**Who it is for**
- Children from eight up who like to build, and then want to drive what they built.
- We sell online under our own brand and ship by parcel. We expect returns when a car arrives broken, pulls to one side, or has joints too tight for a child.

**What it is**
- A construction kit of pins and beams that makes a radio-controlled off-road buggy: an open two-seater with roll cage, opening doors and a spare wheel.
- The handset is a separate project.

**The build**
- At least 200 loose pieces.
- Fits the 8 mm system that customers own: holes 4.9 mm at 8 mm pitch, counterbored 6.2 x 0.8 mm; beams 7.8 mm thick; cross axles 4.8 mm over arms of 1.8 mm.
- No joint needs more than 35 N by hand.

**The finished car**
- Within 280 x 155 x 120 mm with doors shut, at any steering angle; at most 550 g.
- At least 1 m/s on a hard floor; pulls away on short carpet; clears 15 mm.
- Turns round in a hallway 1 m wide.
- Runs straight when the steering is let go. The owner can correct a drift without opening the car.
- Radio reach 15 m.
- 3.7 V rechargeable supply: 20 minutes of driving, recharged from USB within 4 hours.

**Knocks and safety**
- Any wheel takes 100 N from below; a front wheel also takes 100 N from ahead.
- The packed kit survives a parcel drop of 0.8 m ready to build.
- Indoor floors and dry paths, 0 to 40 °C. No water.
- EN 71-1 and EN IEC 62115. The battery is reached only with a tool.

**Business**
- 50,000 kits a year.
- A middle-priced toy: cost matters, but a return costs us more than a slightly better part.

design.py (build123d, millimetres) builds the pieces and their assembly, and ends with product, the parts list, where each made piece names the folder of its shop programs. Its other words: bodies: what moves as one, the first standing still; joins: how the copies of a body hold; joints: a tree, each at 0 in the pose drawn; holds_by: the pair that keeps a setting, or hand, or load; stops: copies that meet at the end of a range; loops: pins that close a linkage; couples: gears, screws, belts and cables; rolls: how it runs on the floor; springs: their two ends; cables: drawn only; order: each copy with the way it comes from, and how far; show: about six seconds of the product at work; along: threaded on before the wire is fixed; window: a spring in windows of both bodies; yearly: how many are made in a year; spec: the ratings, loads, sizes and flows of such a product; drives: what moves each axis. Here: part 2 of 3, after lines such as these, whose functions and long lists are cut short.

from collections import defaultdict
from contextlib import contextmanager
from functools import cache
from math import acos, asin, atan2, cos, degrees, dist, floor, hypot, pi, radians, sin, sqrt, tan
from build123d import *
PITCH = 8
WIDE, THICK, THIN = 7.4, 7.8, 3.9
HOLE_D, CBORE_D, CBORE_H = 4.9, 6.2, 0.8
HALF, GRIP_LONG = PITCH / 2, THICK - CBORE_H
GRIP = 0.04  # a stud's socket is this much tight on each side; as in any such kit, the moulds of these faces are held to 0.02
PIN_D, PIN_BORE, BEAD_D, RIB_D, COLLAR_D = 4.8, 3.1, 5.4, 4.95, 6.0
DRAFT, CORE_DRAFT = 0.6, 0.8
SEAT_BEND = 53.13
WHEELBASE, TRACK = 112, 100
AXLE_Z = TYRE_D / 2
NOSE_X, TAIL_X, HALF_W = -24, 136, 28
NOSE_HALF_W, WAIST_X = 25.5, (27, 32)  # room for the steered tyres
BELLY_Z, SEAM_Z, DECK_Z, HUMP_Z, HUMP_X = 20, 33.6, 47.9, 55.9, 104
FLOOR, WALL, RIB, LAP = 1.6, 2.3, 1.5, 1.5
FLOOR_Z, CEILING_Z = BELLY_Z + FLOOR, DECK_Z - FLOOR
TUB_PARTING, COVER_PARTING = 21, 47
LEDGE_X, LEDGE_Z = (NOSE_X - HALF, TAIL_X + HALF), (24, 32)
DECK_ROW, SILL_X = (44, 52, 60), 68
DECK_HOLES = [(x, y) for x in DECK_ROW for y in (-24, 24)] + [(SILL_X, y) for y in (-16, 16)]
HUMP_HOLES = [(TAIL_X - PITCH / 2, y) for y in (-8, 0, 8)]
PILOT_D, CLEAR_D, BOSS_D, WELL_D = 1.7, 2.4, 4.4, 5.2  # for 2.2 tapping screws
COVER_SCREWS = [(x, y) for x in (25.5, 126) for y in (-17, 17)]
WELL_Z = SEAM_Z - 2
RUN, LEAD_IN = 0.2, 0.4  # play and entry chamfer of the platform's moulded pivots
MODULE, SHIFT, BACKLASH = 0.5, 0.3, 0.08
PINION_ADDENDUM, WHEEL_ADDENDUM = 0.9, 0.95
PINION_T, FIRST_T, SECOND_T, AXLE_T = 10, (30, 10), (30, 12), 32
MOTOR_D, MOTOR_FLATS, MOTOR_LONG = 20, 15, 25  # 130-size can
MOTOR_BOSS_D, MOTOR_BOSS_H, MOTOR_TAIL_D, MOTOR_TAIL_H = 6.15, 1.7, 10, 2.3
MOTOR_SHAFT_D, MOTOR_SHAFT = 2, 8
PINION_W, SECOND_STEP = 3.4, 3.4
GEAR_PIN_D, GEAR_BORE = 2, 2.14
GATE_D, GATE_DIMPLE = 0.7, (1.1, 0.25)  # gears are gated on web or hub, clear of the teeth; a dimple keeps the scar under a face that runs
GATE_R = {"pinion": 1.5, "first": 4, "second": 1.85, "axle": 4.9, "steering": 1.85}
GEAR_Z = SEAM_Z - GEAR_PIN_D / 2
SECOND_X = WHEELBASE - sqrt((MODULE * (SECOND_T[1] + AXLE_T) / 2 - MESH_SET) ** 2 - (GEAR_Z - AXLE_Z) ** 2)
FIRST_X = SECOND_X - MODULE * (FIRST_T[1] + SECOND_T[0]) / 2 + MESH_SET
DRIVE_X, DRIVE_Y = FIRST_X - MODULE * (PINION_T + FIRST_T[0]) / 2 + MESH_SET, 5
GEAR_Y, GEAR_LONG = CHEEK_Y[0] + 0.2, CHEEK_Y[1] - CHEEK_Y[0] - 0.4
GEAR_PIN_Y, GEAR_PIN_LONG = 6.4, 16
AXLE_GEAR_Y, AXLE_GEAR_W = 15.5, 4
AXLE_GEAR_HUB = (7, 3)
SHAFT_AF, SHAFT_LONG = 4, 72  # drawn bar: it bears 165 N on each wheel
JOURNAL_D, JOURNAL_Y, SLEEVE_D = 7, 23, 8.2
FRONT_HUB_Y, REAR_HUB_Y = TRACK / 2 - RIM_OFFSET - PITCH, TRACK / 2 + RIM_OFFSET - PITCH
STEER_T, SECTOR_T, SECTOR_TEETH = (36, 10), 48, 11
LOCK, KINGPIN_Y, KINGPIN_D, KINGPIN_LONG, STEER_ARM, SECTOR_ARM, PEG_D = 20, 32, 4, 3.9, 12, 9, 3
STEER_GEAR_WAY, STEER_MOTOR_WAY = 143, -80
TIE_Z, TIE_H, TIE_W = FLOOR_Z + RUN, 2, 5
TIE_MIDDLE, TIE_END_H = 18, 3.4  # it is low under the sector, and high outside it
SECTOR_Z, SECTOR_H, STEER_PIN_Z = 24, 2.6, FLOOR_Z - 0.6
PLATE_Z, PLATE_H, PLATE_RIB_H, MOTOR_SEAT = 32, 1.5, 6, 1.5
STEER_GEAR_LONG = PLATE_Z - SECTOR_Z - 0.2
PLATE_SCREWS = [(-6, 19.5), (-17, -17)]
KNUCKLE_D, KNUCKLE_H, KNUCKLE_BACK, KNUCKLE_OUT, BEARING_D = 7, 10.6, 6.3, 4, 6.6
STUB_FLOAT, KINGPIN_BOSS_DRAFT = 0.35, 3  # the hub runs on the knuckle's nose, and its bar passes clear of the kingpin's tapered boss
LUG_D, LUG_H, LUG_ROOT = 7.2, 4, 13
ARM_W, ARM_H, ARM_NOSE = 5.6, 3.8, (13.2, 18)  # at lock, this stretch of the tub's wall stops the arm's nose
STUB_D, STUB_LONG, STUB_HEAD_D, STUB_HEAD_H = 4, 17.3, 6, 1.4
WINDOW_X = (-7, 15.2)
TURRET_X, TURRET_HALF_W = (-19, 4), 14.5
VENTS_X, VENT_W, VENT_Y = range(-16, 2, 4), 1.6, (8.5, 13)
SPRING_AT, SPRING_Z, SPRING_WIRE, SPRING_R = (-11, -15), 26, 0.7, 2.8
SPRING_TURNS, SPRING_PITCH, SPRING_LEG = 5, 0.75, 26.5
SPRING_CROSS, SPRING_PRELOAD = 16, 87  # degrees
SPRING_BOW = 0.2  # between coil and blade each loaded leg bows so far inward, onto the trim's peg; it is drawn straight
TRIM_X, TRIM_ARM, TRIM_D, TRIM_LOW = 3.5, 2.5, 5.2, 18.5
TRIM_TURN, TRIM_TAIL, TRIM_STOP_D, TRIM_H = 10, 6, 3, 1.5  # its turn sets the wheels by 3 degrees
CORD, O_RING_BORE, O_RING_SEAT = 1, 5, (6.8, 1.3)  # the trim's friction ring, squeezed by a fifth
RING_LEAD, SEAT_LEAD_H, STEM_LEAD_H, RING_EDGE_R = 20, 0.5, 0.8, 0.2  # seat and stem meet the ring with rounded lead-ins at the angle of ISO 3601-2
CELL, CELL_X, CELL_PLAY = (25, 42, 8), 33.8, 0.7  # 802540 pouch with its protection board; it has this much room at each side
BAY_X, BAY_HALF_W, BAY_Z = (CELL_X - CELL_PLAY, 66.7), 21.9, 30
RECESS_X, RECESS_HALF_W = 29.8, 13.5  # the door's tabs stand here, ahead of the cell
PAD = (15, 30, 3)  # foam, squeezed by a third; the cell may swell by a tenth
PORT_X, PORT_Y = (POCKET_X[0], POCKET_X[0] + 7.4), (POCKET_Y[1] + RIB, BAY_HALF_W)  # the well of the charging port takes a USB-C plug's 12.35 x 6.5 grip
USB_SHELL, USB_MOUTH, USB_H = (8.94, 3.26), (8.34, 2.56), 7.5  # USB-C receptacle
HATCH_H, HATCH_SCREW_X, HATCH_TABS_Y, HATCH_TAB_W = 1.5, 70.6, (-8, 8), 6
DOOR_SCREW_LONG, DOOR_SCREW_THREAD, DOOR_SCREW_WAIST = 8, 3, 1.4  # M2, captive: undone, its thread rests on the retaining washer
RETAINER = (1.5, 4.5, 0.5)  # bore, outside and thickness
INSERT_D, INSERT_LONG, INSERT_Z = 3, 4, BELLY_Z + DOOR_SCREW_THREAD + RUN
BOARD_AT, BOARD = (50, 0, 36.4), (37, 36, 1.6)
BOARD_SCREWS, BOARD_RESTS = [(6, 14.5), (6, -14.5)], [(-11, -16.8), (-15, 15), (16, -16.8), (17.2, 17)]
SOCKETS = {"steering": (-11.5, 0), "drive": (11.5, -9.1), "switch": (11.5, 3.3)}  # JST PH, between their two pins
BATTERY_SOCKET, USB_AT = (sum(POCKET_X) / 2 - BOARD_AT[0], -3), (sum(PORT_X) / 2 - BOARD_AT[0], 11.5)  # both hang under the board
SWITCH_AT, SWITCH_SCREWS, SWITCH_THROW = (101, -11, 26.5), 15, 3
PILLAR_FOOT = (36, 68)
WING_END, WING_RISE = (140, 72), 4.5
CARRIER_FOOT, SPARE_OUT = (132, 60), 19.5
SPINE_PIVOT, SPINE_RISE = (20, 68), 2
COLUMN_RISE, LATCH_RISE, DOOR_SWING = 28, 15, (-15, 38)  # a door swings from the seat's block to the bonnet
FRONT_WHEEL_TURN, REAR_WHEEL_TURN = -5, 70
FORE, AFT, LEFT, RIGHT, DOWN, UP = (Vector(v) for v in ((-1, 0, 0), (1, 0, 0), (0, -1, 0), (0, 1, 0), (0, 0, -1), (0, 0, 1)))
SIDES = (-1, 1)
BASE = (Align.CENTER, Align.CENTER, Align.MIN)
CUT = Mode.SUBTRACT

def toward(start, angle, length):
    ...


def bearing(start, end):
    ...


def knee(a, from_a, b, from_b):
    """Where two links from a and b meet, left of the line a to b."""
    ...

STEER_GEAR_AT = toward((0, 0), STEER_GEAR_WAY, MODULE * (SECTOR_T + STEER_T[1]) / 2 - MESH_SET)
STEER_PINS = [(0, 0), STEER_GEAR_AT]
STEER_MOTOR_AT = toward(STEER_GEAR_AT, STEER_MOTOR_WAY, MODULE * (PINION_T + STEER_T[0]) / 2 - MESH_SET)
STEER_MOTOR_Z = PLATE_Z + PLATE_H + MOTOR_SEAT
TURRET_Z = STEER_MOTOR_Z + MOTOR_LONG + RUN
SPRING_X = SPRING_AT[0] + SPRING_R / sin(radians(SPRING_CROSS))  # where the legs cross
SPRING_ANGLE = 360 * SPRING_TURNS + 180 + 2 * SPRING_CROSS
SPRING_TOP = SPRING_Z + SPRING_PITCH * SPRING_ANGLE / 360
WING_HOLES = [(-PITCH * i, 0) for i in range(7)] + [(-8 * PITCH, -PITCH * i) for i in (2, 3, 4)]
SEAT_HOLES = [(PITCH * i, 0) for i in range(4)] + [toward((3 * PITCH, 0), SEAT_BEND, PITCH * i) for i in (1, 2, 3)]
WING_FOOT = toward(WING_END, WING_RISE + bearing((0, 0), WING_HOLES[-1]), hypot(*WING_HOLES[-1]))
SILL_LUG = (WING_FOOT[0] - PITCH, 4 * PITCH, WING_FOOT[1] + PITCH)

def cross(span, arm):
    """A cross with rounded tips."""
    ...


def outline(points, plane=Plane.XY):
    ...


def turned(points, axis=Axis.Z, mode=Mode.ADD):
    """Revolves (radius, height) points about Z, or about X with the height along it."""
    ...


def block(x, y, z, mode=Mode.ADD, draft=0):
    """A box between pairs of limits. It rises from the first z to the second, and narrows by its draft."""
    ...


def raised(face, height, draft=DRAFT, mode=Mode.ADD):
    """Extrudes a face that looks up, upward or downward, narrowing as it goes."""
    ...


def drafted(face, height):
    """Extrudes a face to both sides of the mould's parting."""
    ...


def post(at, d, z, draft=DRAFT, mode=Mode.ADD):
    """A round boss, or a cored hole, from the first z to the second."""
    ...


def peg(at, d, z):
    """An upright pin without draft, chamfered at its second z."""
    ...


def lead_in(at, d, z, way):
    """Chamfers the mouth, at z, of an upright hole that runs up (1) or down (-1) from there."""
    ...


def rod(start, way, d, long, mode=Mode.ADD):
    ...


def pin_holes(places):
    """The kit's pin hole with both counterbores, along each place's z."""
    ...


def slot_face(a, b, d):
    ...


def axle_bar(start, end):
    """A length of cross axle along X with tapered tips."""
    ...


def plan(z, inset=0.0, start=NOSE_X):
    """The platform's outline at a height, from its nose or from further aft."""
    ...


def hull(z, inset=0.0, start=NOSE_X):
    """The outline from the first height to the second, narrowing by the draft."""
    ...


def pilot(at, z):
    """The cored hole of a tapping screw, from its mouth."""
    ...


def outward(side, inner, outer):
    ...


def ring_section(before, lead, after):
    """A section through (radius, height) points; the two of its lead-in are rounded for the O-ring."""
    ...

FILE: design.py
def make_cover():
    """The upper shell, in the car's frame."""
    hump_ceiling, (lug_x, lug_y, lug_z) = HUMP_Z - FLOOR, SILL_LUG
    with BuildPart() as part:
        # shell with its lip, the raised rear deck, and the turret over the steering motor
        hull((COVER_PARTING, SEAM_Z))
        hull((COVER_PARTING, DECK_Z))
        raised(plan(SEAM_Z, WALL / 2 + 0.1), -LAP, 0)
        hull((DECK_Z, HUMP_Z), 0.1, HUMP_X)
        block((TURRET_X[0] - FLOOR, TURRET_X[1] + FLOOR), (-TURRET_HALF_W - FLOOR, TURRET_HALF_W + FLOOR), (DECK_Z, TURRET_Z + FLOOR), draft=DRAFT)
        for side in SIDES:  # lugs that carry the wings' feet
            lug = Pos(0, 0, COVER_PARTING) * slot_face((lug_x, side * (HALF_W + 2)), (lug_x, side * lug_y), WIDE)
            raised(lug, lug_z - THICK / 2 - COVER_PARTING)
        with BuildPart(mode=CUT):  # its rooms; the lip stops at the knuckles' windows, and a notch bears on each arm of the gear cover
            hull((SEAM_Z - LAP, CEILING_Z), WALL - 0.1)
            hull((CEILING_Z, hump_ceiling), WALL + 0.2, HUMP_X)
            block(TURRET_X, (-TURRET_HALF_W, TURRET_HALF_W), (CEILING_Z, TURRET_Z), draft=DRAFT)
            post(STEER_MOTOR_AT, MOTOR_TAIL_D + RUN, (TURRET_Z, TURRET_Z + FLOOR), 0)
            for side in SIDES:
                for x in VENTS_X:  # air comes in at the knuckles' windows, and leaves the turret by these slots
                    block((x - VENT_W / 2, x + VENT_W / 2), outward(side, *VENT_Y), (TURRET_Z, TURRET_Z + FLOOR))
                block(WINDOW_X, outward(side, NOSE_HALF_W - WALL - 1, HALF_W), (SEAM_Z - LAP, SEAM_Z))
                block((-LUG_D / 2 - RUN, LUG_D / 2 + RUN), outward(side, NOSE_HALF_W - WALL - 1, HALF_W), (SEAM_Z - LAP, PLATE_Z + PLATE_H + PLATE_RIB_H + 0.1), draft=DRAFT)
        with BuildPart():  # tongues that shut the axle's seats
            for side in SIDES:
                block((WHEELBASE - JOURNAL_D / 2 + 0.05, WHEELBASE + JOURNAL_D / 2 - 0.05), outward(side, HALF_W - WALL + 0.15, HALF_W - 0.2), (SEAM_Z, AXLE_Z + 2.2), draft=DRAFT)
            rod((WHEELBASE, -HALF_W, AXLE_Z), RIGHT, JOURNAL_D + RUN, 2 * HALF_W, CUT)
        with BuildPart():  # ribs that hold the gear pins and the drive motor down, and the screw bosses
            for y in (GEAR_PIN_Y, GEAR_PIN_Y + GEAR_PIN_LONG - 0.8):
                block((FIRST_X - 2.5, SECOND_X + 2), (y - 1.2, y + 1.2), (CEILING_Z, SEAM_Z + 0.03), draft=DRAFT)
            for x in (FIRST_X, SECOND_X):  # fingers behind the pins' ends
                block((x - 0.8, x + 0.8), (GEAR_PIN_Y - 1.05, GEAR_PIN_Y - 0.05), (SEAM_Z + 0.03, GEAR_Z - 0.4))
            for y in (DRIVE_Y - 2, DRIVE_Y - 18):
                block((DRIVE_X - 5, DRIVE_X + 5), (y - RIB / 2, y + RIB / 2), (CEILING_Z, GEAR_Z + MOTOR_FLATS / 2), draft=DRAFT)
            for at in COVER_SCREWS:
                post(at, BOSS_D + 0.4, (hump_ceiling if at[0] > HUMP_X else CEILING_Z, SEAM_Z))
                pilot(at, (SEAM_Z, SEAM_Z + 11))
        with BuildPart():  # bosses under the grid holes
            for side in SIDES:
                block((DECK_ROW[0] - 4.2, DECK_ROW[-1] + 4.2), outward(side, 3 * PITCH - 4.2, HALF_W - 1.5), (CEILING_Z, DECK_Z - GRIP_LONG), draft=DRAFT)
                post((SILL_X, side * 2 * PITCH), WIDE, (CEILING_Z, DECK_Z - GRIP_LONG))
            block((TAIL_X - PITCH - 0.2, TAIL_X - 1.5), (-PITCH - 4.2, PITCH + 4.2), (hump_ceiling, HUMP_Z - GRIP_LONG), draft=DRAFT)
        for holes, top in ((DECK_HOLES, DECK_Z), (HUMP_HOLES, HUMP_Z)):  # pin holes; the room for each bead runs down the wall and through the lip
            for x, y in holes:
                post((x, y), CBORE_D, (top, top - CBORE_H), CORE_DRAFT, CUT)
                post((x, y), HOLE_D + 0.12, (top, top - GRIP_LONG), mode=CUT)
                post((x, y), BEAD_D, (top - GRIP_LONG, SEAM_Z), -DRAFT, CUT)
                block((x - HALF - 0.1, x + HALF + 0.1), (y - HALF - 0.1, y + HALF + 0.1), (SEAM_Z, SEAM_Z - LAP), CUT)
        pin_holes([Pos(lug_x, side * lug_y, lug_z) for side in SIDES])
    return part.part


def make_gear_cover():
    """Lies on the steering gears, carries their motor and holds the kingpins' upper ends; in the car's frame."""
    top, seat = PLATE_Z + PLATE_H, AXLE_Z + KNUCKLE_H / 2 + RUN
    collar_z, flats = SPRING_TOP + SPRING_WIRE / 2 + RUN, [STEER_MOTOR_AT[0] + side * (MOTOR_FLATS / 2 + 0.02) for side in SIDES]
    with BuildPart() as part:
        with BuildSketch(Plane.XY.offset(PLATE_Z)):
            with Locations((-6, 0.5)):
                RectangleRounded(29, 43, 3)
            Rectangle(LUG_D, 2 * (KINGPIN_Y - KNUCKLE_D / 2 - 0.5))
        extrude(amount=PLATE_H)
        block((flats[0] - 1.2, flats[0]), (STEER_MOTOR_AT[1] - 6, STEER_MOTOR_AT[1] + 6), (top, top + PLATE_RIB_H), draft=DRAFT)
        for x in (flats[1], flats[1] + 2 * RIB + 0.2):  # two ribs from kingpin to kingpin take the wheels' load; the first also keys the motor
            block((x, x + RIB + 0.1), (-KINGPIN_Y, KINGPIN_Y), (top, top + PLATE_RIB_H), draft=DRAFT)
        post(STEER_MOTOR_AT, 10, (top, STEER_MOTOR_Z))
        post(SPRING_AT, 7.4, (PLATE_Z, collar_z))  # a collar round the spring's post keeps the coil down, and finds the post before the gear pins enter their holes
        post(SPRING_AT, BOSS_D + 0.1, (collar_z, PLATE_Z), mode=CUT)
        lead_in(SPRING_AT, BOSS_D + 0.1, collar_z, 1)
        for at in STEER_PINS:  # blind holes keep the gear pins in
            post(at, 3.8, (top, top + 0.7))
            post(at, GEAR_PIN_D + 0.1, (PLATE_Z, PLATE_Z + 1.2), 0, CUT)
            lead_in(at, GEAR_PIN_D + 0.1, PLATE_Z, 1)
        for side in SIDES:
            post((0, side * KINGPIN_Y), LUG_D, (seat, top + PLATE_RIB_H), KINGPIN_BOSS_DRAFT)
            post((0, side * KINGPIN_Y), KINGPIN_D + RUN, (seat, top + PLATE_RIB_H), -DRAFT, CUT)
            lead_in((0, side * KINGPIN_Y), KINGPIN_D + RUN, seat, 1)
        for at, d in ((STEER_MOTOR_AT, MOTOR_BOSS_D + 0.1), *[(at, CLEAR_D) for at in PLATE_SCREWS]):
            post(at, d, (PLATE_Z, STEER_MOTOR_Z), 0, CUT)
        lead_in(STEER_MOTOR_AT, MOTOR_BOSS_D + 0.1, STEER_MOTOR_Z, -1)
    return part.part


def make_battery_door():
    low, front, back, half = BELLY_Z - HATCH_H, RECESS_X, BAY_X[1], BAY_HALF_W + 1.5
    with BuildPart() as part:
        with BuildSketch(Plane.XY.offset(low)):
            with Locations(((front + back) / 2 + 0.9, 0)):
                RectangleRounded(back - front + 1, 2 * half, 1.5)
            with Locations((PORT_X[0] - 0.3, PORT_Y[0] - 0.2)):  # this corner leaves the charging well open
                Rectangle(half, half, align=Align.MIN, mode=CUT)
            add(slot_face((back, 0), (HATCH_SCREW_X, 0), 7.6))
            with Locations((HATCH_SCREW_X, 0)):
                Circle(CLEAR_D / 2, mode=CUT)
        extrude(amount=HATCH_H)
        post((HATCH_SCREW_X, 0), RETAINER[1] + 0.1, (BELLY_Z, BELLY_Z - RETAINER[2] - 0.05), 0, CUT)
        for y in HATCH_TABS_Y:  # tabs that hook over the tub's floor
            tab = (y - HATCH_TAB_W / 2, y + HATCH_TAB_W / 2)
            block((front + 0.4, front + 1.7), tab, (BELLY_Z, FLOOR_Z + 1.3))
            block((front - 1.4, front + 0.4), tab, (FLOOR_Z + 0.1, FLOOR_Z + 1.3))
    return part.part


def tip_radius(count):
    return MODULE * (count / 2 + (PINION_ADDENDUM + SHIFT if count < 17 else WHEEL_ADDENDUM - SHIFT))


@cache
def teeth(count, kept=None):
    """Involute teeth, the first on +X; kept: only so many of them, as a sector. Pinions are shifted out, and wheels in by as much."""
    pitch_r, shift = MODULE * count / 2, SHIFT if count < 17 else -SHIFT
    base, tip, root = pitch_r * cos(radians(20)), tip_radius(count), pitch_r - MODULE * (1.25 - shift)

    def flank(r):
        roll = acos(min(base / r, 1))
        return degrees((MODULE * (pi / 2 + 2 * shift * tan(radians(20))) - BACKLASH) / (2 * pitch_r) + tan(radians(20)) - radians(20) - tan(roll) + roll)

    radii = (root, (max(root, base) + tip) / 2, tip)
    numbers = range(count) if kept is None else range(-(kept // 2), kept // 2 + 1)
    edges, last, first = [], None, None
    for k in numbers:
        rise, fall = ([Vector(toward((0, 0), 360 * k / count + way * flank(r), r)) for r in radii] for way in SIDES)
        edges += [Edge.make_line(last, rise[0])] if last is not None else []
        edges += [Edge.make_three_point_arc(*rise), Edge.make_line(rise[2], fall[2]), Edge.make_three_point_arc(*fall[::-1])]
        first, last = rise[0] if first is None else first, fall[0]
    closing = [Edge.make_line(last, first)] if kept is None else [Edge.make_line(last, (0, 0)), Edge.make_line((0, 0), first)]
    return Face(Wire(edges + closing))


def wheel(count, z):
    """Adds a toothed wheel between two heights."""
    extrude(Pos(0, 0, z[0]) * teeth(count), z[1] - z[0], dir=UP)


def gear_bore(long):
    """A running bore for a gear pin, cored from both ends."""
    for end in (0, long):
        post((0, 0), GEAR_BORE + long * tan(radians(DRAFT)), (end, long / 2), DRAFT, CUT)


def gate_dimple(name, z, way):
    """The dimple of a gear's gate, in a face at z that has the gear above it (1) or below it (-1)."""
    post((GATE_R[name], 0), GATE_DIMPLE[0], (z, z + way * GATE_DIMPLE[1]), 30, CUT)


def make_pinion():
    with BuildPart() as part:
        wheel(PINION_T, (0, PINION_W))
        post((0, 0), MOTOR_SHAFT_D - 0.06, (0, PINION_W), 0, CUT)
    return part.part


def make_first_gear():
    with BuildPart() as part:
        wheel(FIRST_T[0], (0, 2.6))
        wheel(FIRST_T[1], (2.6, 6))
        post((0, 0), 4.04, (6, GEAR_LONG))
        gear_bore(GEAR_LONG)
        gate_dimple("first", 0, 1)
    return part.part


def make_second_gear():
    with BuildPart() as part:
        post((0, 0), 4, (SECOND_STEP, 0))
        wheel(SECOND_T[0], (SECOND_STEP, 6))
        wheel(SECOND_T[1], (6, GEAR_LONG))
        gear_bore(GEAR_LONG)
        gate_dimple("second", GEAR_LONG, -1)
    return part.part


def hexagon(across):
    return outline([toward((0, 0), 60 * k, across / sqrt(3)) for k in range(6)])


def make_axle_gear():
    with BuildPart() as part:
        wheel(AXLE_T, (0, AXLE_GEAR_W))
        post((0, 0), AXLE_GEAR_HUB[0], (AXLE_GEAR_W, AXLE_GEAR_W + AXLE_GEAR_HUB[1]))
        turned([(3.9, 1.8), (5.9, 1.8), (6, AXLE_GEAR_W), (3.8, AXLE_GEAR_W)], mode=CUT)
        extrude(hexagon(SHAFT_AF - GRIP), AXLE_GEAR_W + AXLE_GEAR_HUB[1], mode=CUT)
        lead_in((0, 0), SHAFT_AF + 0.2, 0, 1)
        gate_dimple("axle", 0, 1)
    return part.part


def make_rear_shaft():
    with BuildPart() as part:
        extrude(hexagon(SHAFT_AF), SHAFT_LONG / 2, both=True)
    return part.part


def hub_bar(stub):
    """What a rim is pinned to: two pin holes and a cross stub, along +Z."""
    drafted(slot_face((-PITCH, 0), (PITCH, 0), WIDE), THICK)
    add(Rot(Y=-90) * axle_bar(2, THICK / 2 + stub))
    pin_holes([Pos(side * PITCH, 0) for side in SIDES])
    for x in SIDES:  # cored out on both sides of the stub
        for y in SIDES:
            block(outward(x, 3, 4.5), outward(y, 0.9, WIDE), (-2.3, 2.3), CUT)


def make_rear_hub():
    """Its journal runs in the tub's wall, between a collar and a shoulder."""
    end, collar, shoulder, bottom = (y - REAR_HUB_Y for y in (JOURNAL_Y, HALF_W - WALL - 0.3, HALF_W + 0.2, SHAFT_LONG / 2))
    with BuildPart() as part:
        hub_bar(1.5 * PITCH)
        turned([(0, end), (SLEEVE_D / 2, end), (SLEEVE_D / 2, collar), (JOURNAL_D / 2, collar), (JOURNAL_D / 2, shoulder), (SLEEVE_D / 2, shoulder), (SLEEVE_D / 2, -THICK / 2), (0, -THICK / 2)])
        extrude(Pos(0, 0, end) * hexagon(SHAFT_AF - 2 * GRIP), bottom - end, mode=CUT)
        lead_in((0, 0), SHAFT_AF + 0.2, end, 1)
        post((0, 0), 3.4, (bottom, 2), DRAFT, CUT)
    return part.part


def make_front_hub():
    with BuildPart() as part:
        hub_bar(PITCH - 1.5)
        post((0, 0), STUB_D - 0.08, (-THICK / 2, 2.8), 0, CUT)
        lead_in((0, 0), STUB_D - 0.08, -THICK / 2, 1)
    return part.part


STUB_PROFILE = [(0, -STUB_HEAD_H), (STUB_HEAD_D / 2 - 0.3, -STUB_HEAD_H), (STUB_HEAD_D / 2, 0.3 - STUB_HEAD_H), (STUB_HEAD_D / 2, 0), (STUB_D / 2, 0), (STUB_D / 2, STUB_LONG - 0.5), (STUB_D / 2 - 0.25, STUB_LONG), (0, STUB_LONG)]


def make_stub_axle():
    with BuildPart() as part:
        turned(STUB_PROFILE)
    return part.part


def make_knuckle():
    """Kingpin along Z, spindle bore along Y, arm along X. Turned over, it serves the other side."""
    to_wall = KINGPIN_Y - NOSE_HALF_W + (AXLE_Z - TUB_PARTING) * tan(radians(DRAFT))
    nose = [toward(toward((0, 0), LOCK - 90, to_wall), LOCK, along) for along in ARM_NOSE]  # at lock this flank lies on the tub's wall
    root, eye_r = KNUCKLE_D / 2 - 0.15, ARM_W / 2
    with BuildPart() as part:
        drafted(Face(Wire.make_circle(KNUCKLE_D / 2)), KNUCKLE_H)
        for side in SIDES:
            peg((0, 0), KINGPIN_D, (0, side * (KNUCKLE_H / 2 + KINGPIN_LONG)))
        rod((0, -KNUCKLE_BACK, 0), RIGHT, BEARING_D, KNUCKLE_BACK + KNUCKLE_OUT)
        drafted(outline([(0, -root), (STEER_ARM, -eye_r), *nose, (nose[1][0], 2.2), (STEER_ARM, eye_r), (0, root)]), ARM_H)
        rod((0, -KNUCKLE_BACK, 0), RIGHT, STUB_D + RUN, KNUCKLE_BACK + KNUCKLE_OUT, CUT)
        post((STEER_ARM, 0), PEG_D + RUN, (-ARM_H, ARM_H), 0, CUT)
        for side in SIDES:
            lead_in((STEER_ARM, 0), PEG_D + RUN, side * ARM_H / 2, -side)
    return part.part


def spring_gap(x):
    """How far each leg of the centring spring lies from a point between them."""
    return (x - SPRING_X) * sin(radians(SPRING_CROSS)) - SPRING_WIRE / 2


def make_tie_bar():
    """The origin is under its middle; the sector's peg stands on a tongue ahead of it."""
    blade, middle_peg = (spring_gap(STEER_ARM) - 0.97) / cos(radians(SPRING_CROSS)), (SECTOR_ARM - STEER_ARM, 0)
    blade_top = SPRING_TOP + 1 - TIE_Z
    with BuildPart() as part:
        with BuildSketch():
            add(slot_face((0, -KINGPIN_Y), (0, KINGPIN_Y), TIE_W))
            add(slot_face(middle_peg, (-1, 0), TIE_W + 1))
        extrude(amount=TIE_H)
        for side in SIDES:
            raised(Pos(0, 0, TIE_H) * slot_face((0, side * (TIE_MIDDLE / 2 + 0.5)), (0, side * KINGPIN_Y), TIE_W - 0.2), TIE_END_H - TIE_H)
            post((0, side * KINGPIN_Y), TIE_W - 0.5, (TIE_END_H, AXLE_Z - ARM_H / 2 - RUN - TIE_Z))
            peg((0, side * KINGPIN_Y), PEG_D, (TIE_END_H, AXLE_Z + ARM_H / 2 + LEAD_IN - TIE_Z))
            post((0, side * KINGPIN_Y), 1.8, (0, TIE_END_H), DRAFT, CUT)
        peg(middle_peg, PEG_D, (TIE_H, SECTOR_Z + SECTOR_H + LEAD_IN - TIE_Z))
        raised(Pos(0, SPRING_AT[1], TIE_END_H) * slot_face((0, -blade), (0, blade), 2), blade_top - TIE_END_H)
        roof = [(SPRING_AT[1] + y, z) for y, z in ((-blade - 0.8, blade_top), (blade + 0.8, blade_top), (0.5, blade_top + 3), (-0.5, blade_top + 3))]
        extrude(outline(roof, Plane.YZ), 0.6, both=True)  # its sloping top parts the spring's legs as they go on
    return part.part


def make_sector():
    with BuildPart() as part:
        extrude(Rot(Z=STEER_GEAR_WAY) * teeth(SECTOR_T, SECTOR_TEETH), SECTOR_H, dir=UP)
        extrude(slot_face((0, 0), (SECTOR_ARM + 0.6, 0), ARM_W), SECTOR_H)
        post((0, 0), 4.6, (SECTOR_H, STEER_GEAR_LONG))
        gear_bore(STEER_GEAR_LONG)
        extrude(slot_face((SECTOR_ARM - 0.3, 0), (SECTOR_ARM + 0.6, 0), PEG_D + RUN), SECTOR_H, mode=CUT)
    return part.part


def make_steering_gear():
    step = SECTOR_H + 0.6
    with BuildPart() as part:
        wheel(STEER_T[1], (0, step))
        wheel(STEER_T[0], (step, step + 2.4))
        post((0, 0), 5.2, (step + 2.4, STEER_GEAR_LONG))
        gear_bore(STEER_GEAR_LONG)
        gate_dimple("steering", STEER_GEAR_LONG, -1)
    return part.part


def make_trim_lever():
    """Its stem turns in an O-ring in the floor and has a slot for a driver; its tail lies between two stops, and the gear cover keeps its peg down. The origin is on the floor."""
    low = TRIM_LOW - FLOOR_Z
    lead = [(TRIM_D / 2 - STEM_LEAD_H * tan(radians(RING_LEAD)), low), (TRIM_D / 2, low + STEM_LEAD_H)]
    with BuildPart() as part:
        revolve(ring_section([(0, low)], lead, [(TRIM_D / 2, 0), (4.2, 0), (4.2, TRIM_H), (0, TRIM_H)]), Axis.Z)
        extrude(slot_face((-TRIM_TAIL, 0), (0, 0), TRIM_STOP_D), TRIM_H)
        peg_d, top = 2 * (spring_gap(TRIM_X + TRIM_ARM) - SPRING_BOW) + 0.1, PLATE_Z - FLOOR_Z - RUN
        post((TRIM_ARM, 0), peg_d, (TRIM_H, top - 1))
        post((TRIM_ARM, 0), peg_d - 0.2, (top - 1, top), 40)  # its cone leads the spring's legs on
        block((-1.7, 1.7), (-0.5, 0.5), (low, low + 2), CUT)
        post((-0.4, 0), 2, (TRIM_H, low + 2.9), DRAFT, CUT)
    return part.part


@cache
def spring_path():
    coil = Rot(Z=90 - SPRING_CROSS) * Edge.make_helix(SPRING_PITCH, SPRING_PITCH * SPRING_ANGLE / 360, SPRING_R)
    legs = [Vector(toward((0, 0), side * SPRING_CROSS, SPRING_LEG)) for side in SIDES]
    return Wire([Edge.make_line(coil @ 0 + legs[0], coil @ 0), coil, Edge.make_line(coil @ 1, coil @ 1 + legs[1])])


def make_centring_spring():
    """A torsion spring whose legs cross, so that either leg winds it tighter."""
    path = spring_path()
    with BuildPart() as part:
        with BuildSketch(Plane(path @ 0, z_dir=path % 0)):
            Circle(SPRING_WIRE / 2)
        sweep(path=path)
    return part.part


def make_receiver_board():
    with BuildPart() as part:
        with BuildSketch():
            RectangleRounded(*BOARD[:2], 1.5)
            with Locations(*BOARD_SCREWS):
                Circle(CLEAR_D / 2, mode=CUT)
        extrude(amount=BOARD[2])
    return part.part


# ================================================================ Bought parts


TAB_X, TAB_Z, TAB_OUT = 3.5, 2 - MOTOR_LONG, MOTOR_FLATS / 2 + 2


def make_motor_can():
    """130-size can; the shaft leaves the front face along +Z, and the terminals stand on the flat at +Y."""
    with BuildPart() as part:
        with BuildSketch():
            Circle(MOTOR_D / 2)
            Rectangle(MOTOR_D, MOTOR_FLATS, mode=Mode.INTERSECT)
        extrude(amount=-MOTOR_LONG)
        post((0, 0), MOTOR_BOSS_D, (0, MOTOR_BOSS_H), 0)
        post((0, 0), MOTOR_TAIL_D, (-MOTOR_LONG, -MOTOR_LONG - MOTOR_TAIL_H), 0)
        post((0, 0), 13.6, (1.5 - MOTOR_LONG, -0.8), 0, CUT)
        post((0, 0), MOTOR_SHAFT_D + 0.04, (-MOTOR_LONG - 1, MOTOR_BOSS_H), 0, CUT)
        for side in SIDES:
            block((side * TAB_X - 0.8, side * TAB_X + 0.8), (MOTOR_FLATS / 2, TAB_OUT), (TAB_Z - 0.2, TAB_Z + 0.2))
        block((-TAB_X, TAB_X), (MOTOR_FLATS / 2, MOTOR_FLATS / 2 + 1.2), (TAB_Z - 1.4, TAB_Z - 0.2))  # its 100 nF capacitor
    return part.part


def make_motor_rotor():
    r = MOTOR_SHAFT_D / 2
    with BuildPart() as part:
        turned([(0, -MOTOR_LONG - 0.9), (r, -MOTOR_LONG - 0.9), (r, -23.4), (2, -23.4), (2, -18), (6.3, -16), (6.3, -4), (2, -2), (2, -0.9), (r, -0.9), (r, MOTOR_SHAFT), (0, MOTOR_SHAFT)])
    return part.part


def make_battery():
    with BuildPart() as part:
        Box(*CELL, align=BASE)
        fillet(part.edges().filter_by(Axis.Y), 2)
    return part.part


def make_foam_pad():
    with BuildPart() as part:
        Box(*PAD, align=BASE)
    return part.part

def make_switch():
    """SS-12F15 slide switch; its flange lies on z = 0 and it slides along Y."""
    with BuildPart() as part:
        Box(5.7, SWITCH_SCREWS + 4.5, 0.5, align=BASE)
        Box(5.7, 10.4, 5.5, align=BASE)
        for y in (-3, 0, 3):
            block((-0.7, 0.7), (y - 0.2, y + 0.2), (5.5, 8))
        for side in SIDES:
            post((0, side * SWITCH_SCREWS / 2), CLEAR_D, (0, 1), 0, CUT)
        block((-1.55, 1.55), (-1.5 - SWITCH_THROW / 2, 1.5 + SWITCH_THROW / 2), (0, 0.5), CUT)
        block((-2.25, 2.25), (-3 - SWITCH_THROW / 2, 3 + SWITCH_THROW / 2), (0.5, 3.1), CUT)
    return part.part


def make_switch_slider():
    with BuildPart() as part:
        block((-2.2, 2.2), (-3, 3), (0.55, 3.05))
        block((-1.5, 1.5), (-1.5, 1.5), (-7, 0.55))
    return part.part


def socket(poles):
    """JST PH header, keyed; its mouth looks along +X, and the origin is in the middle of its back."""
    with BuildPart() as part:
        block((0, 6), (-poles - 0.95, poles + 0.95), (-2.4, 2.4))
        block((1.4, 6), (-poles - 0.4, poles + 0.4), (-1.8, 1.4), CUT)
        block((1.4, 6), (-0.6, 0.6), (1.4, 2.4), CUT)
    return part.part


def make_socket():
    return socket(2)


def make_battery_socket():
    return socket(3)


def plug(poles):
    with BuildPart() as part:
        block((1.4, 6.05), (-poles - 0.41, poles + 0.41), (-1.81, 1.41))
        block((6.05, 8), (-poles - 0.9, poles + 0.9), (-2.1, 2.1))
        block((2, 6.05), (-0.5, 0.5), (1.4, 2.1))
    return part.part


def make_plug():
    return plug(2)


def make_battery_plug():
    return plug(3)


def make_charging_socket():
    """Upright USB-C receptacle; its mouth looks along +Z."""
    deep = 6.2
    with BuildPart() as part:
        with BuildSketch():
            SlotOverall(*USB_SHELL)
        extrude(amount=USB_H)
        with BuildSketch(Plane.XY.offset(USB_H)):
            SlotOverall(*USB_MOUTH)
        extrude(amount=-deep, mode=CUT)
        block((-3.35, 3.35), (-0.35, 0.35), (USB_H - deep, USB_H - 1.75))
    return part.part


def tapping_screw(long):
    with BuildPart() as part:
        turned([(0, -long), (0.2, -long), (1.1, 1.76 - long), (1.1, 0), (2.1, 0), (2.1, 1.06), (1.4, 1.83), (0, 1.83)])
        extrude(Pos(0, 0, 0.7) * cross(2.2, 0.5), 2, mode=CUT)
    return part.part


def make_screw():
    return tapping_screw(6.5)


def make_long_screw():
    return tapping_screw(9.5)


def make_door_screw():
    with BuildPart() as part:
        tip, neck, r = -DOOR_SCREW_LONG, DOOR_SCREW_THREAD - DOOR_SCREW_LONG, DOOR_SCREW_WAIST / 2
        turned([(0, tip), (0.76, tip), (1, tip + 0.24), (1, neck), (r, neck), (r, 0), (2, 0), (2, 0.72), (1.2, 1.6), (0, 1.6)])
        extrude(Pos(0, 0, 0.6) * cross(2, 0.5), 2, mode=CUT)
    return part.part


def make_retaining_washer():
    with BuildPart() as part:
        with BuildSketch():
            Circle(RETAINER[1] / 2)
            Circle(RETAINER[0] / 2, mode=CUT)
        extrude(amount=RETAINER[2])
    return part.part


def make_insert():
    with BuildPart() as part:
        turned([(1, 0), (INSERT_D / 2, 0), (INSERT_D / 2, -INSERT_LONG), (1, -INSERT_LONG)])
    return part.part


def make_o_ring():
    with BuildPart() as part:
        Torus((O_RING_BORE + CORD) / 2, CORD / 2)
    return part.part


def dowel(long):
    r = GEAR_PIN_D / 2
    with BuildPart() as part:
        turned([(0, 0), (r - 0.2, 0), (r, 0.2), (r, long - 0.2), (r - 0.2, long), (0, long)])
    return part.part


def make_gear_pin():
    return dowel(GEAR_PIN_LONG)


def make_steering_pin():
    return dowel(12)


# ================================================================ Where each copy goes, in the order of assembly

PLACES, BODIES, STEPS, BODY_NOW, JOINS = defaultdict(list), defaultdict(list), [[]], ["frame"], []
HEADING = Rot(Z=90)  # the car stands with its nose toward -y


def world(vector):
    """A point or a direction of the car's frame, as the car stands."""
    return [round(v, 4) for v in (HEADING * Pos(Vector(vector))).position]


def put(name, at, x=AFT, z=None, come=UP, travel=10, path=()):
    """Places a copy with its own x and z axes as given, and notes the way it comes from. Gives the copy's name."""
    x = Vector(x)
    z = Vector(z) if z is not None else UP if abs(x.Z) < 0.01 else AFT
    PLACES[name].append(HEADING * Plane(at, x_dir=x, z_dir=z).location)
    copy = f"{name}-{len(PLACES[name])}"
    BODIES[BODY_NOW[-1]].append(copy)
    if come is None:
        STEPS[-1][-1]["put"].append(copy)  # the second part of one bought unit
    else:
        STEPS[-1].append({"put": [copy], **way_in(come, travel, path)})
    return copy


def way_in(come, travel, path):
    if not STEPS[-1]:
        return {}
    return {"path": [world(move) for move in path]} if path else {"from": world(come), "travel": travel}


@contextmanager
def group(name, come=UP, travel=10, path=()):
    """What is put inside is built aside first."""
    STEPS.append([])
    yield
    steps = STEPS.pop()
    STEPS[-1] += [{"group": name, "steps": steps}, {"put": ["@" + name], **way_in(come, travel, path)}]


@contextmanager
def body(name):
    BODY_NOW.append(name)
    yield
    BODY_NOW.pop()


def slant(angle):
    """A direction in the side view: 0 is aft, 90 up."""
    return Vector(cos(radians(angle)), 0, sin(radians(angle)))


def level(angle):
    """A direction seen from above: 0 is aft, 90 to the right."""
    return Vector(cos(radians(angle)), sin(radians(angle)), 0)


def beside(point, y):
    return point[0], y, point[1]


def upright(name, point, y, angle, come, travel=10, path=()):
    """A beam that stands in a plane along the car."""
    return put(name, beside(point, y), slant(angle), LEFT, come, travel, path)


def across(name, holes, x, z, axis=UP, come=UP, travel=10):
    """A beam that lies centred across the car, with its holes along axis."""
    return put(name, (x, -(holes - 1) * PITCH / 2, z), RIGHT, axis, come, travel)


def meshed(phase, count, other, line):
    """The angle of a tooth of the wheel that meshes, along line, with a wheel that has a tooth at phase."""
    return line + 180 + 180 / other - (phase - line) * count / other


def hand(side):
    return "left" if side < 0 else "right"


def motor(name, at, x, z, phase, out):
    """A motor, then its pinion, so far out on the knurled shaft, with its first tooth along phase."""
    put(f"{name} motor can", at, x, z, travel=20)
    with body(f"{name.lower()} rotor"):
        rotor = put(f"{name} motor rotor", at, x, z, None)
        JOINS.append([put("Pinion", Vector(at) + z * out, phase, z, path=[z * (MOTOR_SHAFT - out + 0.3), UP * 15 * abs(z.Y) + z]), rotor, "press"])


AXLE_LINE = bearing((WHEELBASE, AXLE_Z), (SECOND_X, GEAR_Z))
SECOND_PHASE = meshed(REAR_WHEEL_TURN, AXLE_T, SECOND_T[1], AXLE_LINE)
FIRST_PHASE = meshed(SECOND_PHASE, SECOND_T[0], FIRST_T[1], 180)
STEER_PHASE = meshed(STEER_GEAR_WAY, SECTOR_T, STEER_T[1], STEER_GEAR_WAY)
BOARD_TOP = BOARD_AT[2] + BOARD[2]


def build_drive():
    put("Tub", (0, 0, 0))
    JOINS.append([put("Insert", (HATCH_SCREW_X, 0, INSERT_Z + INSERT_LONG)), "Tub-1", "press"])  # it is knurled, and set with heat
    turn = slant(REAR_WHEEL_TURN)
    with group("rear axle", UP, 25), body("rear axle"):
        shaft = put("Rear shaft", (WHEELBASE, 0, AXLE_Z), turn, RIGHT)
        JOINS.append([put("Axle gear", (WHEELBASE, AXLE_GEAR_Y, AXLE_Z), turn, RIGHT, RIGHT, 28), shaft, "press"])
        for side in SIDES:
            JOINS.append([put("Rear hub", (WHEELBASE, side * REAR_HUB_Y, AXLE_Z), turn, RIGHT * side, RIGHT * side, 17), shaft, "press"])
    for name, x, phase, line in (("Second gear", SECOND_X, SECOND_PHASE, AXLE_LINE), ("First gear", FIRST_X, FIRST_PHASE, 180)):
        with body(name.lower()):
            put(name, (x, GEAR_Y, GEAR_Z), slant(phase), RIGHT, path=[slant(line) * 1.5, UP * 20])
        put("Gear pin", (x, GEAR_PIN_Y, GEAR_Z), AFT, RIGHT, path=[LEFT * 18, UP * 10])
    motor("Drive", (DRIVE_X, DRIVE_Y, GEAR_Z), FORE, RIGHT, slant(meshed(FIRST_PHASE, FIRST_T[0], PINION_T, 180)), GEAR_Y - DRIVE_Y)


def build_steering():
    put("O ring", (TRIM_X, SPRING_AT[1], FLOOR_Z - O_RING_SEAT[1] + CORD / 2), travel=15)
    with body("trim"):
        put("Trim lever", (TRIM_X, SPRING_AT[1], FLOOR_Z), travel=18)
    with body("tie bar"):
        put("Tie bar", (STEER_ARM, 0, TIE_Z), travel=15)
    for side in SIDES:
        out = RIGHT * side
        with group(f"{hand(side)} knuckle", UP, 15):
            with body(f"{hand(side)} knuckle"):
                put("Knuckle", (0, side * KINGPIN_Y, AXLE_Z), AFT, UP * side)
            with body(f"{hand(side)} wheel"):
                stub = put("Stub axle", (0, side * (KINGPIN_Y - KNUCKLE_BACK - STUB_FLOAT), AXLE_Z), AFT, out, -out, 19)
                JOINS.append([put("Front hub", (0, side * FRONT_HUB_Y, AXLE_Z), slant(FRONT_WHEEL_TURN), out, out, 9), stub, "press"])
    put("Centring spring", (*SPRING_AT, SPRING_Z), travel=15)  # the knuckles now keep the tie bar in its place
    for at in STEER_PINS:
        JOINS.append([put("Steering pin", (*at, STEER_PIN_Z), travel=15), "Tub-1", "press"])
    with body("sector"):
        put("Sector", (0, 0, SECTOR_Z), travel=12)
    with body("steering gear"):
        put("Steering gear", (*STEER_GEAR_AT, SECTOR_Z), level(STEER_PHASE), travel=12)
    with group("steering motor", UP, 14):
        put("Gear cover", (0, 0, 0))
        motor("Steering", (*STEER_MOTOR_AT, STEER_MOTOR_Z), RIGHT, DOWN, level(meshed(STEER_PHASE, STEER_T[0], PINION_T, STEER_MOTOR_WAY)), MOTOR_SHAFT - PINION_W)
    for at in PLATE_SCREWS:
        put("Screw", (*at, PLATE_Z + PLATE_H))


def socket_place(name):
    """A socket's origin, mouth and key side."""
    if name == "battery":
        return Vector(BOARD_AT) + Vector(BATTERY_SOCKET), DOWN, FORE
    x, y = BOARD_AT[0] + SOCKETS[name][0], BOARD_AT[1] + SOCKETS[name][1]
    mouth = AFT if SOCKETS[name][0] > 0 else FORE
    return Vector(x, y, BOARD_TOP + 2.4) + mouth * 0.25, mouth, UP


def build_electrics():
    put("Switch", SWITCH_AT, travel=16)
    with body("switch"):
        put("Switch slider", Vector(SWITCH_AT) + LEFT * SWITCH_THROW / 2, come=None)  # it stands at off
    for side in SIDES:
        put("Screw", Vector(SWITCH_AT) + (0, side * SWITCH_SCREWS / 2, 0.5), travel=15)
    with group("receiver", UP, 12):
        put("Receiver board", BOARD_AT)
        for name in SOCKETS:
            at, mouth, key = socket_place(name)
            header = put(f"{name.capitalize()} socket", at, mouth, key, UP, 5)
            JOINS.append([header, "Receiver board-1", "solder"])
            JOINS.append([put("Plug", at, mouth, key, mouth, 6), header, "press"])
        JOINS.append([put("Battery socket", *socket_place("battery"), DOWN, 5), "Receiver board-1", "solder"])
        JOINS.append([put("Charging socket", Vector(BOARD_AT) + Vector(USB_AT), RIGHT, DOWN, DOWN, 5), "Receiver board-1", "solder"])
    for x, y in BOARD_SCREWS:
        put("Screw", (BOARD_AT[0] + x, BOARD_AT[1] + y, BOARD_TOP))
    put("Cover", (0, 0, 0), travel=32)
    for at in COVER_SCREWS:
        put("Long screw", (*at, WELL_Z), AFT, DOWN, DOWN, 25)
    JOINS.append([put("Foam pad", (CELL_X + CELL[0] / 2, 0, BAY_Z - PAD[2]), come=DOWN, travel=12), "Tub-1", "glue"])
    JOINS.append([put("Battery plug", *socket_place("battery"), DOWN, 18), "Battery socket-1", "press"])  # while the cell hangs out on its lead
    put("Battery", (CELL_X + CELL[0] / 2, 0, BELLY_Z), come=DOWN, travel=12)
    with group("battery door", path=[AFT * 1.8, DOWN * 8]):
        put("Battery door", (0, 0, 0))
        put("Retaining washer", (HATCH_SCREW_X, 0, BELLY_Z - RETAINER[2] - 0.05), travel=4)
    put("Door screw", (HATCH_SCREW_X, 0, BELLY_Z - HATCH_H), AFT, DOWN, DOWN)


def lamp(name, x, y, z, facing):
    """A two-stud plate on two stud pins."""
    for shift in SIDES:
        put("Lamp pin", (x, y + shift * PITCH / 2, z), -facing, come=facing)
    put(name, (x, y, z), RIGHT, facing, facing, 4)


POST_X, BACK_X, GRILLE_X, FACE_X = (LEDGE_X[0] - PITCH * k for k in range(4))
TIER = [LEDGE_Z[0] + PITCH * k for k in range(7)]  # the heights of the end frames' beams


def build_grille():
    """Grille, bumper and headlamps."""
    put("Straight connector", (GRILLE_X, 0, TIER[1]), RIGHT, AFT)
    for side in SIDES:
        out = RIGHT * side
        put("Axle 4", (GRILLE_X, side * 20, TIER[1]), out, come=out)
        put("Cross block", (GRILLE_X, side * 16, TIER[2]), DOWN, AFT, out, 26)
        put("Long cross block", (GRILLE_X, side * 24, TIER[2]), DOWN, AFT, out, 18)
        put("Black tee", (GRILLE_X, side * 32, TIER[1]), FORE, UP, out)
        for z in TIER[2:4]:
            put("Pin", (GRILLE_X + HALF, side * 24, z), come=AFT)
    with group("grille back", AFT):
        put("Axle 7", (BACK_X, 0, TIER[1]), RIGHT)
        for side in SIDES:
            out = RIGHT * side
            put("Cross block", (BACK_X, side * 8, TIER[0]), UP, AFT, out, 26)
            put("Cross block", (POST_X, side * 16, TIER[1]), FORE, UP, out, 18)
            put("Cross block", (BACK_X, side * 24, TIER[2]), DOWN, AFT, out)
    across("Grey beam 7", 7, BACK_X, TIER[3], AFT, AFT)
    for side in SIDES:
        put("Pin", (GRILLE_X + HALF, side * 16, TIER[3]), come=FORE, travel=18)
    across("Black beam 5", 5, GRILLE_X, TIER[3], AFT, FORE)
    for side in SIDES:
        put("Dark axle pin", (FACE_X + HALF, side * 16, TIER[2]), come=FORE)
    with group("grille bar", FORE):
        put("Axle 3", (FACE_X, 0, TIER[2]), RIGHT)
        put("Black tee", (FACE_X, 0, TIER[2]), UP, AFT, RIGHT, 18)
        for side in SIDES:
            put("Tee", (FACE_X, side * 16, TIER[2]), LEFT * side, UP, RIGHT * side)
    for side in SIDES:
        put("Pin", (GRILLE_X + HALF, side * 8, TIER[0]), come=FORE)
    across("Grey beam 11", 11, GRILLE_X, TIER[0], AFT, FORE)
    for side in SIDES:
        put("Dark axle pin", (FACE_X + HALF, side * 16, TIER[0]), come=FORE, travel=18)
    for shift in (2, -2):
        across("Bumper beam", 5, FACE_X + shift, TIER[0], AFT, FORE)
    for side in SIDES:
        with group(f"{hand(side)} overrider", FORE, 18):
            put("Eye pin", (FACE_X, side * 24, TIER[0]))
            put("Stud pin", (FACE_X, side * 24, TIER[0] + HALF), DOWN)
        with group(f"{hand(side)} headlamp", FORE, 18):
            put("Yellow lamp", (FACE_X + HALF, side * 36, TIER[0]), RIGHT, FORE)
            for y in (32, 40):
                put("Lamp pin", (FACE_X + HALF, side * y, TIER[0]), come=AFT, travel=4)


def build_nose():
    """Front bar and intakes."""
    for side in SIDES:
        put("Long pin", (POST_X, side * 16, TIER[0] + HALF), UP)
    with group("grille", UP, 42):
        build_grille()
    across("Black beam 5", 5, POST_X, TIER[2], travel=26)  # as short as the ledge, for the steered tyres
    for side in SIDES:
        put("Long pin", (POST_X, side * 8, TIER[2] + HALF), UP, travel=26)
    across("Black beam 7", 7, POST_X, TIER[3], travel=18)
    put("Dark axle pin", (POST_X, 0, TIER[3] + HALF), DOWN, travel=18)
    put("Tee", (POST_X, 0, TIER[4]), FORE, RIGHT)
    for side in SIDES:
        put("Black beam 2", (POST_X, side * 8, TIER[4]), FORE)
        for y in (16, 24):
            put("Dark axle pin", (POST_X, side * y, TIER[3] + HALF), DOWN, travel=18)
        with group(f"{hand(side)} rollers"):
            put("Pin", (BACK_X, side * 20, TIER[4]), RIGHT)
            for y in (16, 24):
                put("Cross block", (BACK_X, side * y, TIER[4]), AFT, RIGHT, RIGHT * (side if y == 24 else -side))
        put("Dark axle pin", (BACK_X, side * 8, TIER[4] + HALF), DOWN)
        with group(f"{hand(side)} intake pipe"):  # pushed on only so far that it lines up with the spine
            put("Black tee", (BACK_X, side * 8, TIER[5] + 2), AFT, RIGHT)
            put("Axle 2", (BACK_X + 12, side * 8, TIER[5] + 2), come=AFT)
            put("Bush", (BACK_X + 16, side * 8, TIER[5] + 2), come=AFT)
    put("Axle 2", (GRILLE_X + HALF, 0, TIER[4]), come=FORE)
    with group("front bar", FORE):
        put("Axle 8", (FACE_X, 0, TIER[4]), RIGHT)
        put("Tee", (FACE_X, 0, TIER[4]), AFT, UP, RIGHT, 38)
        for side in SIDES:
            out = RIGHT * side
            put("Half bush", (FACE_X, side * 6, TIER[4]), out, come=out, travel=30)
            for y in (10, 14, 18, 22):
                put("Ring", (FACE_X, side * y, TIER[4]), out, come=out, travel=36 - y)
            put("Eye connector", (FACE_X, side * 36, TIER[4]), -out, AFT, out)
            put("Ball pin", (FACE_X - HALF, side * 36, TIER[4]), come=FORE)


def build_tail():
    x = LEDGE_X[1]
    lamp_x = x + PITCH
    for side in SIDES:
        out = RIGHT * side
        put("Long pin", (x, side * 24, TIER[1] + HALF), UP, travel=30)
        with group(f"{hand(side)} rear lamp", UP, 30):
            put("Axle 4", (lamp_x, side * 28, TIER[2]), out)
            put("Cross block", (x, side * 24, TIER[2]), AFT, UP, -out, 18)
            put("Cross block", (lamp_x, side * 16, TIER[1]), UP, AFT, -out)
            for y in (32, 40):
                put("Cross block", (lamp_x, side * y, TIER[1]), UP, AFT, out, 50 - y)
            lamp("Red lamp", lamp_x + HALF, side * 36, TIER[1], AFT)
    across("Black beam 7", 7, x, TIER[3], travel=14)
    for side in SIDES:
        put("Pin", (x, side * 16, TIER[3] + HALF), UP, travel=14)
    across("Black beam 7", 7, x, TIER[4])
    put("Black long axle pin", (lamp_x + HALF, -16, TIER[1]), FORE, come=AFT)
    put("Exhaust", (lamp_x + PITCH, -16, TIER[1]), come=AFT, travel=18)
    latch = Vector(0, -cos(radians(LATCH_RISE)), sin(radians(LATCH_RISE)))
    put("Dark axle pin", (lamp_x + HALF, 16, TIER[1]), FORE, latch, AFT)
    put("Tail beam", (lamp_x + HALF + 2, 16, TIER[1]), latch, AFT, AFT, 18)
    put("Half bush", (lamp_x + HALF + 6, 16, TIER[1]), AFT, latch, AFT, 6)


SILL_Z, DASH_Z, TOP_Z = (DECK_Z + 0.1 + HALF + PITCH * k for k in range(3))  # the heights of the beams on the deck
SCUTTLE_X, SEAT_X = PILLAR_FOOT[0], 60
COLUMN_FOOT = (SCUTTLE_X + PITCH, TOP_Z)
PIVOTS = {}  # each hinge's friction pin, and the piece that turns on it


def spine(holes):
    """The spine's hole so many pitches aft of its pivot."""
    return toward(SPINE_PIVOT, SPINE_RISE, holes * PITCH)


def build_scuttle():
    """Spine, seats and steering wheel."""
    for side in SIDES:
        for x in (44, 60):
            put("Pin", (x, side * 24, SILL_Z - HALF), UP)
        put("Black beam 11", (SEAT_X, side * 24, SILL_Z), FORE)
        put("Pin", (SPINE_PIVOT[0], side * 24, SILL_Z + HALF), UP)
        put("Long pin", (SCUTTLE_X, side * 24, SILL_Z + HALF), UP)
    across("Black beam 7", 7, SPINE_PIVOT[0], DASH_Z)
    across("Black beam 11", 11, SCUTTLE_X, DASH_Z, travel=18)
    with group("spine"):
        upright("Dark beam 9", spine(-7), 0, SPINE_RISE, UP)
        for hole in (-3, -2, 0, 1):  # each is pushed through from the left, and shows a module on each side
            put("Long pin", beside(spine(hole), -HALF), RIGHT, come=LEFT, travel=18)
        for side in SIDES:
            out = RIGHT * side
            upright("Intake beam", spine(-4), side * 8, SPINE_RISE, out)
            put("Lime eye pin", beside(spine(0), side * 8), DOWN, RIGHT, out)
            put("Cross block", beside(spine(1), side * 8), slant(90 + SPINE_RISE), RIGHT, out)
    put("Grey eye pin", (SCUTTLE_X, 0, TOP_Z), DOWN, RIGHT, travel=18)
    for side in SIDES:
        out = RIGHT * side
        put("Eye pin", (SCUTTLE_X, side * 16, TOP_Z), DOWN, AFT, travel=18)
        put("Eye connector", (SCUTTLE_X, side * 24, TOP_Z), out)
        put("Dark axle pin", (SCUTTLE_X, side * 36, TOP_Z), out, come=out)
    for side in SIDES:
        put("Pin", (SEAT_X + PITCH, side * 16, SILL_Z - HALF), UP)
    across("Black beam 9", 9, SEAT_X + PITCH, SILL_Z)
    for side in SIDES:
        put("Pin", (SEAT_X + PITCH, side * 32, SILL_Z + HALF), UP)
    with group("seats"):
        top = (SEAT_X + SEAT_HOLES[-1][0], DASH_Z + SEAT_HOLES[-1][1])
        put("Axle 9", (SEAT_X, 0, DASH_Z), RIGHT)
        upright("Orange seat beam", (SEAT_X, DASH_Z), 8, 0, RIGHT, 34)
        put("Axle 8", beside(top, 0), RIGHT, slant(SEAT_BEND), RIGHT, 46)
        for y in (2, -2):
            put("Dark half bush", beside(top, y), RIGHT, slant(SEAT_BEND), LEFT, 38)
        for name, y in (("Orange", -8), ("Lime", -16), ("Yellow", -24), ("Lime", 16), ("Yellow", 24)):
            upright(f"{name} seat beam", (SEAT_X, DASH_Z), y, 0, RIGHT * (y / abs(y)), 42 - abs(y))
        put("Half bush", beside(top, 30), RIGHT, slant(SEAT_BEND), RIGHT, 6)
        for side in SIDES:
            put("Cross block", (SEAT_X + PITCH, side * 32, DASH_Z), FORE, UP, RIGHT * side)
    put("Dark axle pin", (SCUTTLE_X, -8, DASH_Z + HALF), DOWN, travel=18)
    with group("steering column", UP, 16):
        rise = slant(COLUMN_RISE)
        put("Cross block", beside(COLUMN_FOOT, -8), FORE, RIGHT)
        put("Pin", beside(COLUMN_FOOT, -12), RIGHT, come=LEFT)
        column = put("Eye pin", beside(COLUMN_FOOT, -16), rise, RIGHT, LEFT)
        with body("steering wheel"):
            PIVOTS["steering wheel"] = [column, put("Steering wheel", Vector(beside(COLUMN_FOOT, -16)) + rise * PITCH, slant(COLUMN_RISE - 90), rise, rise)]


def on_wing(hole):
    return toward(WING_END, WING_RISE + bearing((0, 0), WING_HOLES[hole]), hypot(*WING_HOLES[hole]))


# Roof and rear pillars are keyed square on their axle, so the cage is a frame of three hinges, and stands stiff.
ROOF_FRONT = knee(PILLAR_FOOT, 4 * PITCH, on_wing(1), hypot(10 * PITCH, 4 * PITCH))
ROOF_REAR = knee(ROOF_FRONT, 10 * PITCH, on_wing(1), 4 * PITCH)
ROOF_RISE = bearing(ROOF_FRONT, ROOF_REAR)
CARRIER_TOP = knee(ROOF_REAR, 2 * PITCH, CARRIER_FOOT, 4 * PITCH)
STRUT_END = toward(ROOF_REAR, bearing(ROOF_REAR, CARRIER_TOP), 4 * PITCH)
SPARE_RISE = bearing(ROOF_REAR, STRUT_END) + SEAT_BEND
SPARE_EYE = toward(STRUT_END, SPARE_RISE - 90, PITCH)


def build_side(side):
    """Rear post, windscreen pillar, and wing with rear pillar."""
    out, up = RIGHT * side, slant(90 + WING_RISE)
    put("Axle pin", (WING_END[0], side * 24, TIER[4] + HALF), DOWN)
    put("Tee", beside(WING_END, side * 24), DOWN, AFT)
    put("Wing pin", beside(WING_END, side * 28), out, come=out, travel=14)
    put("Joiner", beside(WING_END, side * 36), out, FORE, out)
    upright("Black beam 5", PILLAR_FOOT, side * 40, bearing(PILLAR_FOOT, ROOF_FRONT), out, 18)
    with group(f"{hand(side)} wing", out, 18):
        upright("Wing beam", WING_END, side * 48, WING_RISE, out)
        put("Axle pin", beside(WING_END, side * 44), -out, up, -out)
        for hole in (1, 7):
            put("Pin", beside(on_wing(hole), side * 44), out, come=-out)
        upright("Rear pillar", on_wing(1), side * 40, bearing(on_wing(1), ROOF_REAR), -out)
        upright("Black beam 3", on_wing(7), side * 40, WING_RISE - 90, -out)
        put("Axle 3", beside(WING_FOOT, side * 40), out, up, -out, 26)


def build_cage():
    for side in SIDES:
        put("Dark axle pin", (SILL_LUG[0], side * SILL_LUG[1], SILL_LUG[2] - HALF), UP, come=DOWN, travel=22)
        put("Cross block", beside(WING_FOOT, side * 32), FORE, RIGHT, DOWN, 20)
    with group("carrier foot", UP, 18):
        put("Eye pin", beside(CARRIER_FOOT, 0), DOWN, RIGHT)
        put("Long pin", beside(CARRIER_FOOT, HALF), LEFT, come=RIGHT, travel=18)
        upright("Black beam 5", CARRIER_FOOT, 8, bearing(CARRIER_FOOT, CARRIER_TOP), RIGHT)
        put("Long pin", beside(CARRIER_TOP, HALF), LEFT, come=LEFT)
    build_side(1)
    along, roof = slant(ROOF_RISE), {32: "Roof beam", 24: "Lime beam 11", 16: "Black beam 11"}
    for point in (ROOF_FRONT, ROOF_REAR):
        put("Axle 12", beside(point, 0), RIGHT, along, LEFT, 14)
        put("Half bush", beside(point, 46), RIGHT, along, RIGHT, 6)
    for y in (32, 24, 16):
        upright(roof[y], ROOF_FRONT, y, ROOF_RISE, LEFT, y + 54)
    for name, y in (("Half bush", 10), ("Joiner", 0), ("Half bush", -10)):
        put(name, beside(ROOF_FRONT, y), RIGHT, -along, LEFT, y + 58)
    upright("Strut", ROOF_REAR, 0, bearing(ROOF_REAR, STRUT_END), LEFT, 54)
    upright("Black beam 5", CARRIER_FOOT, -8, bearing(CARRIER_FOOT, CARRIER_TOP), LEFT, path=[LEFT * 8.1, FORE * 30])
    for y in (-16, -24, -32):
        upright(roof[-y], ROOF_FRONT, y, ROOF_RISE, LEFT, y + 54)
    build_side(-1)
    for point in (ROOF_FRONT, ROOF_REAR):
        put("Half bush", beside(point, -46), RIGHT, along, LEFT, 6)
    aft = slant(SPARE_RISE)
    put("Axle 3", beside(STRUT_END, 0), RIGHT, aft, path=[RIGHT * 16.1, AFT * 20])
    for side in SIDES:
        put("Cross block", beside(SPARE_EYE, side * 8), slant(SPARE_RISE + 90), aft, path=[RIGHT * side * 8.1, AFT * 25])
        put("Pin", Vector(beside(SPARE_EYE, side * 8)) + aft * HALF, aft, RIGHT, aft)
    put("Black beam 3", Vector(beside(SPARE_EYE, -8)) + aft * PITCH, RIGHT, aft, aft)
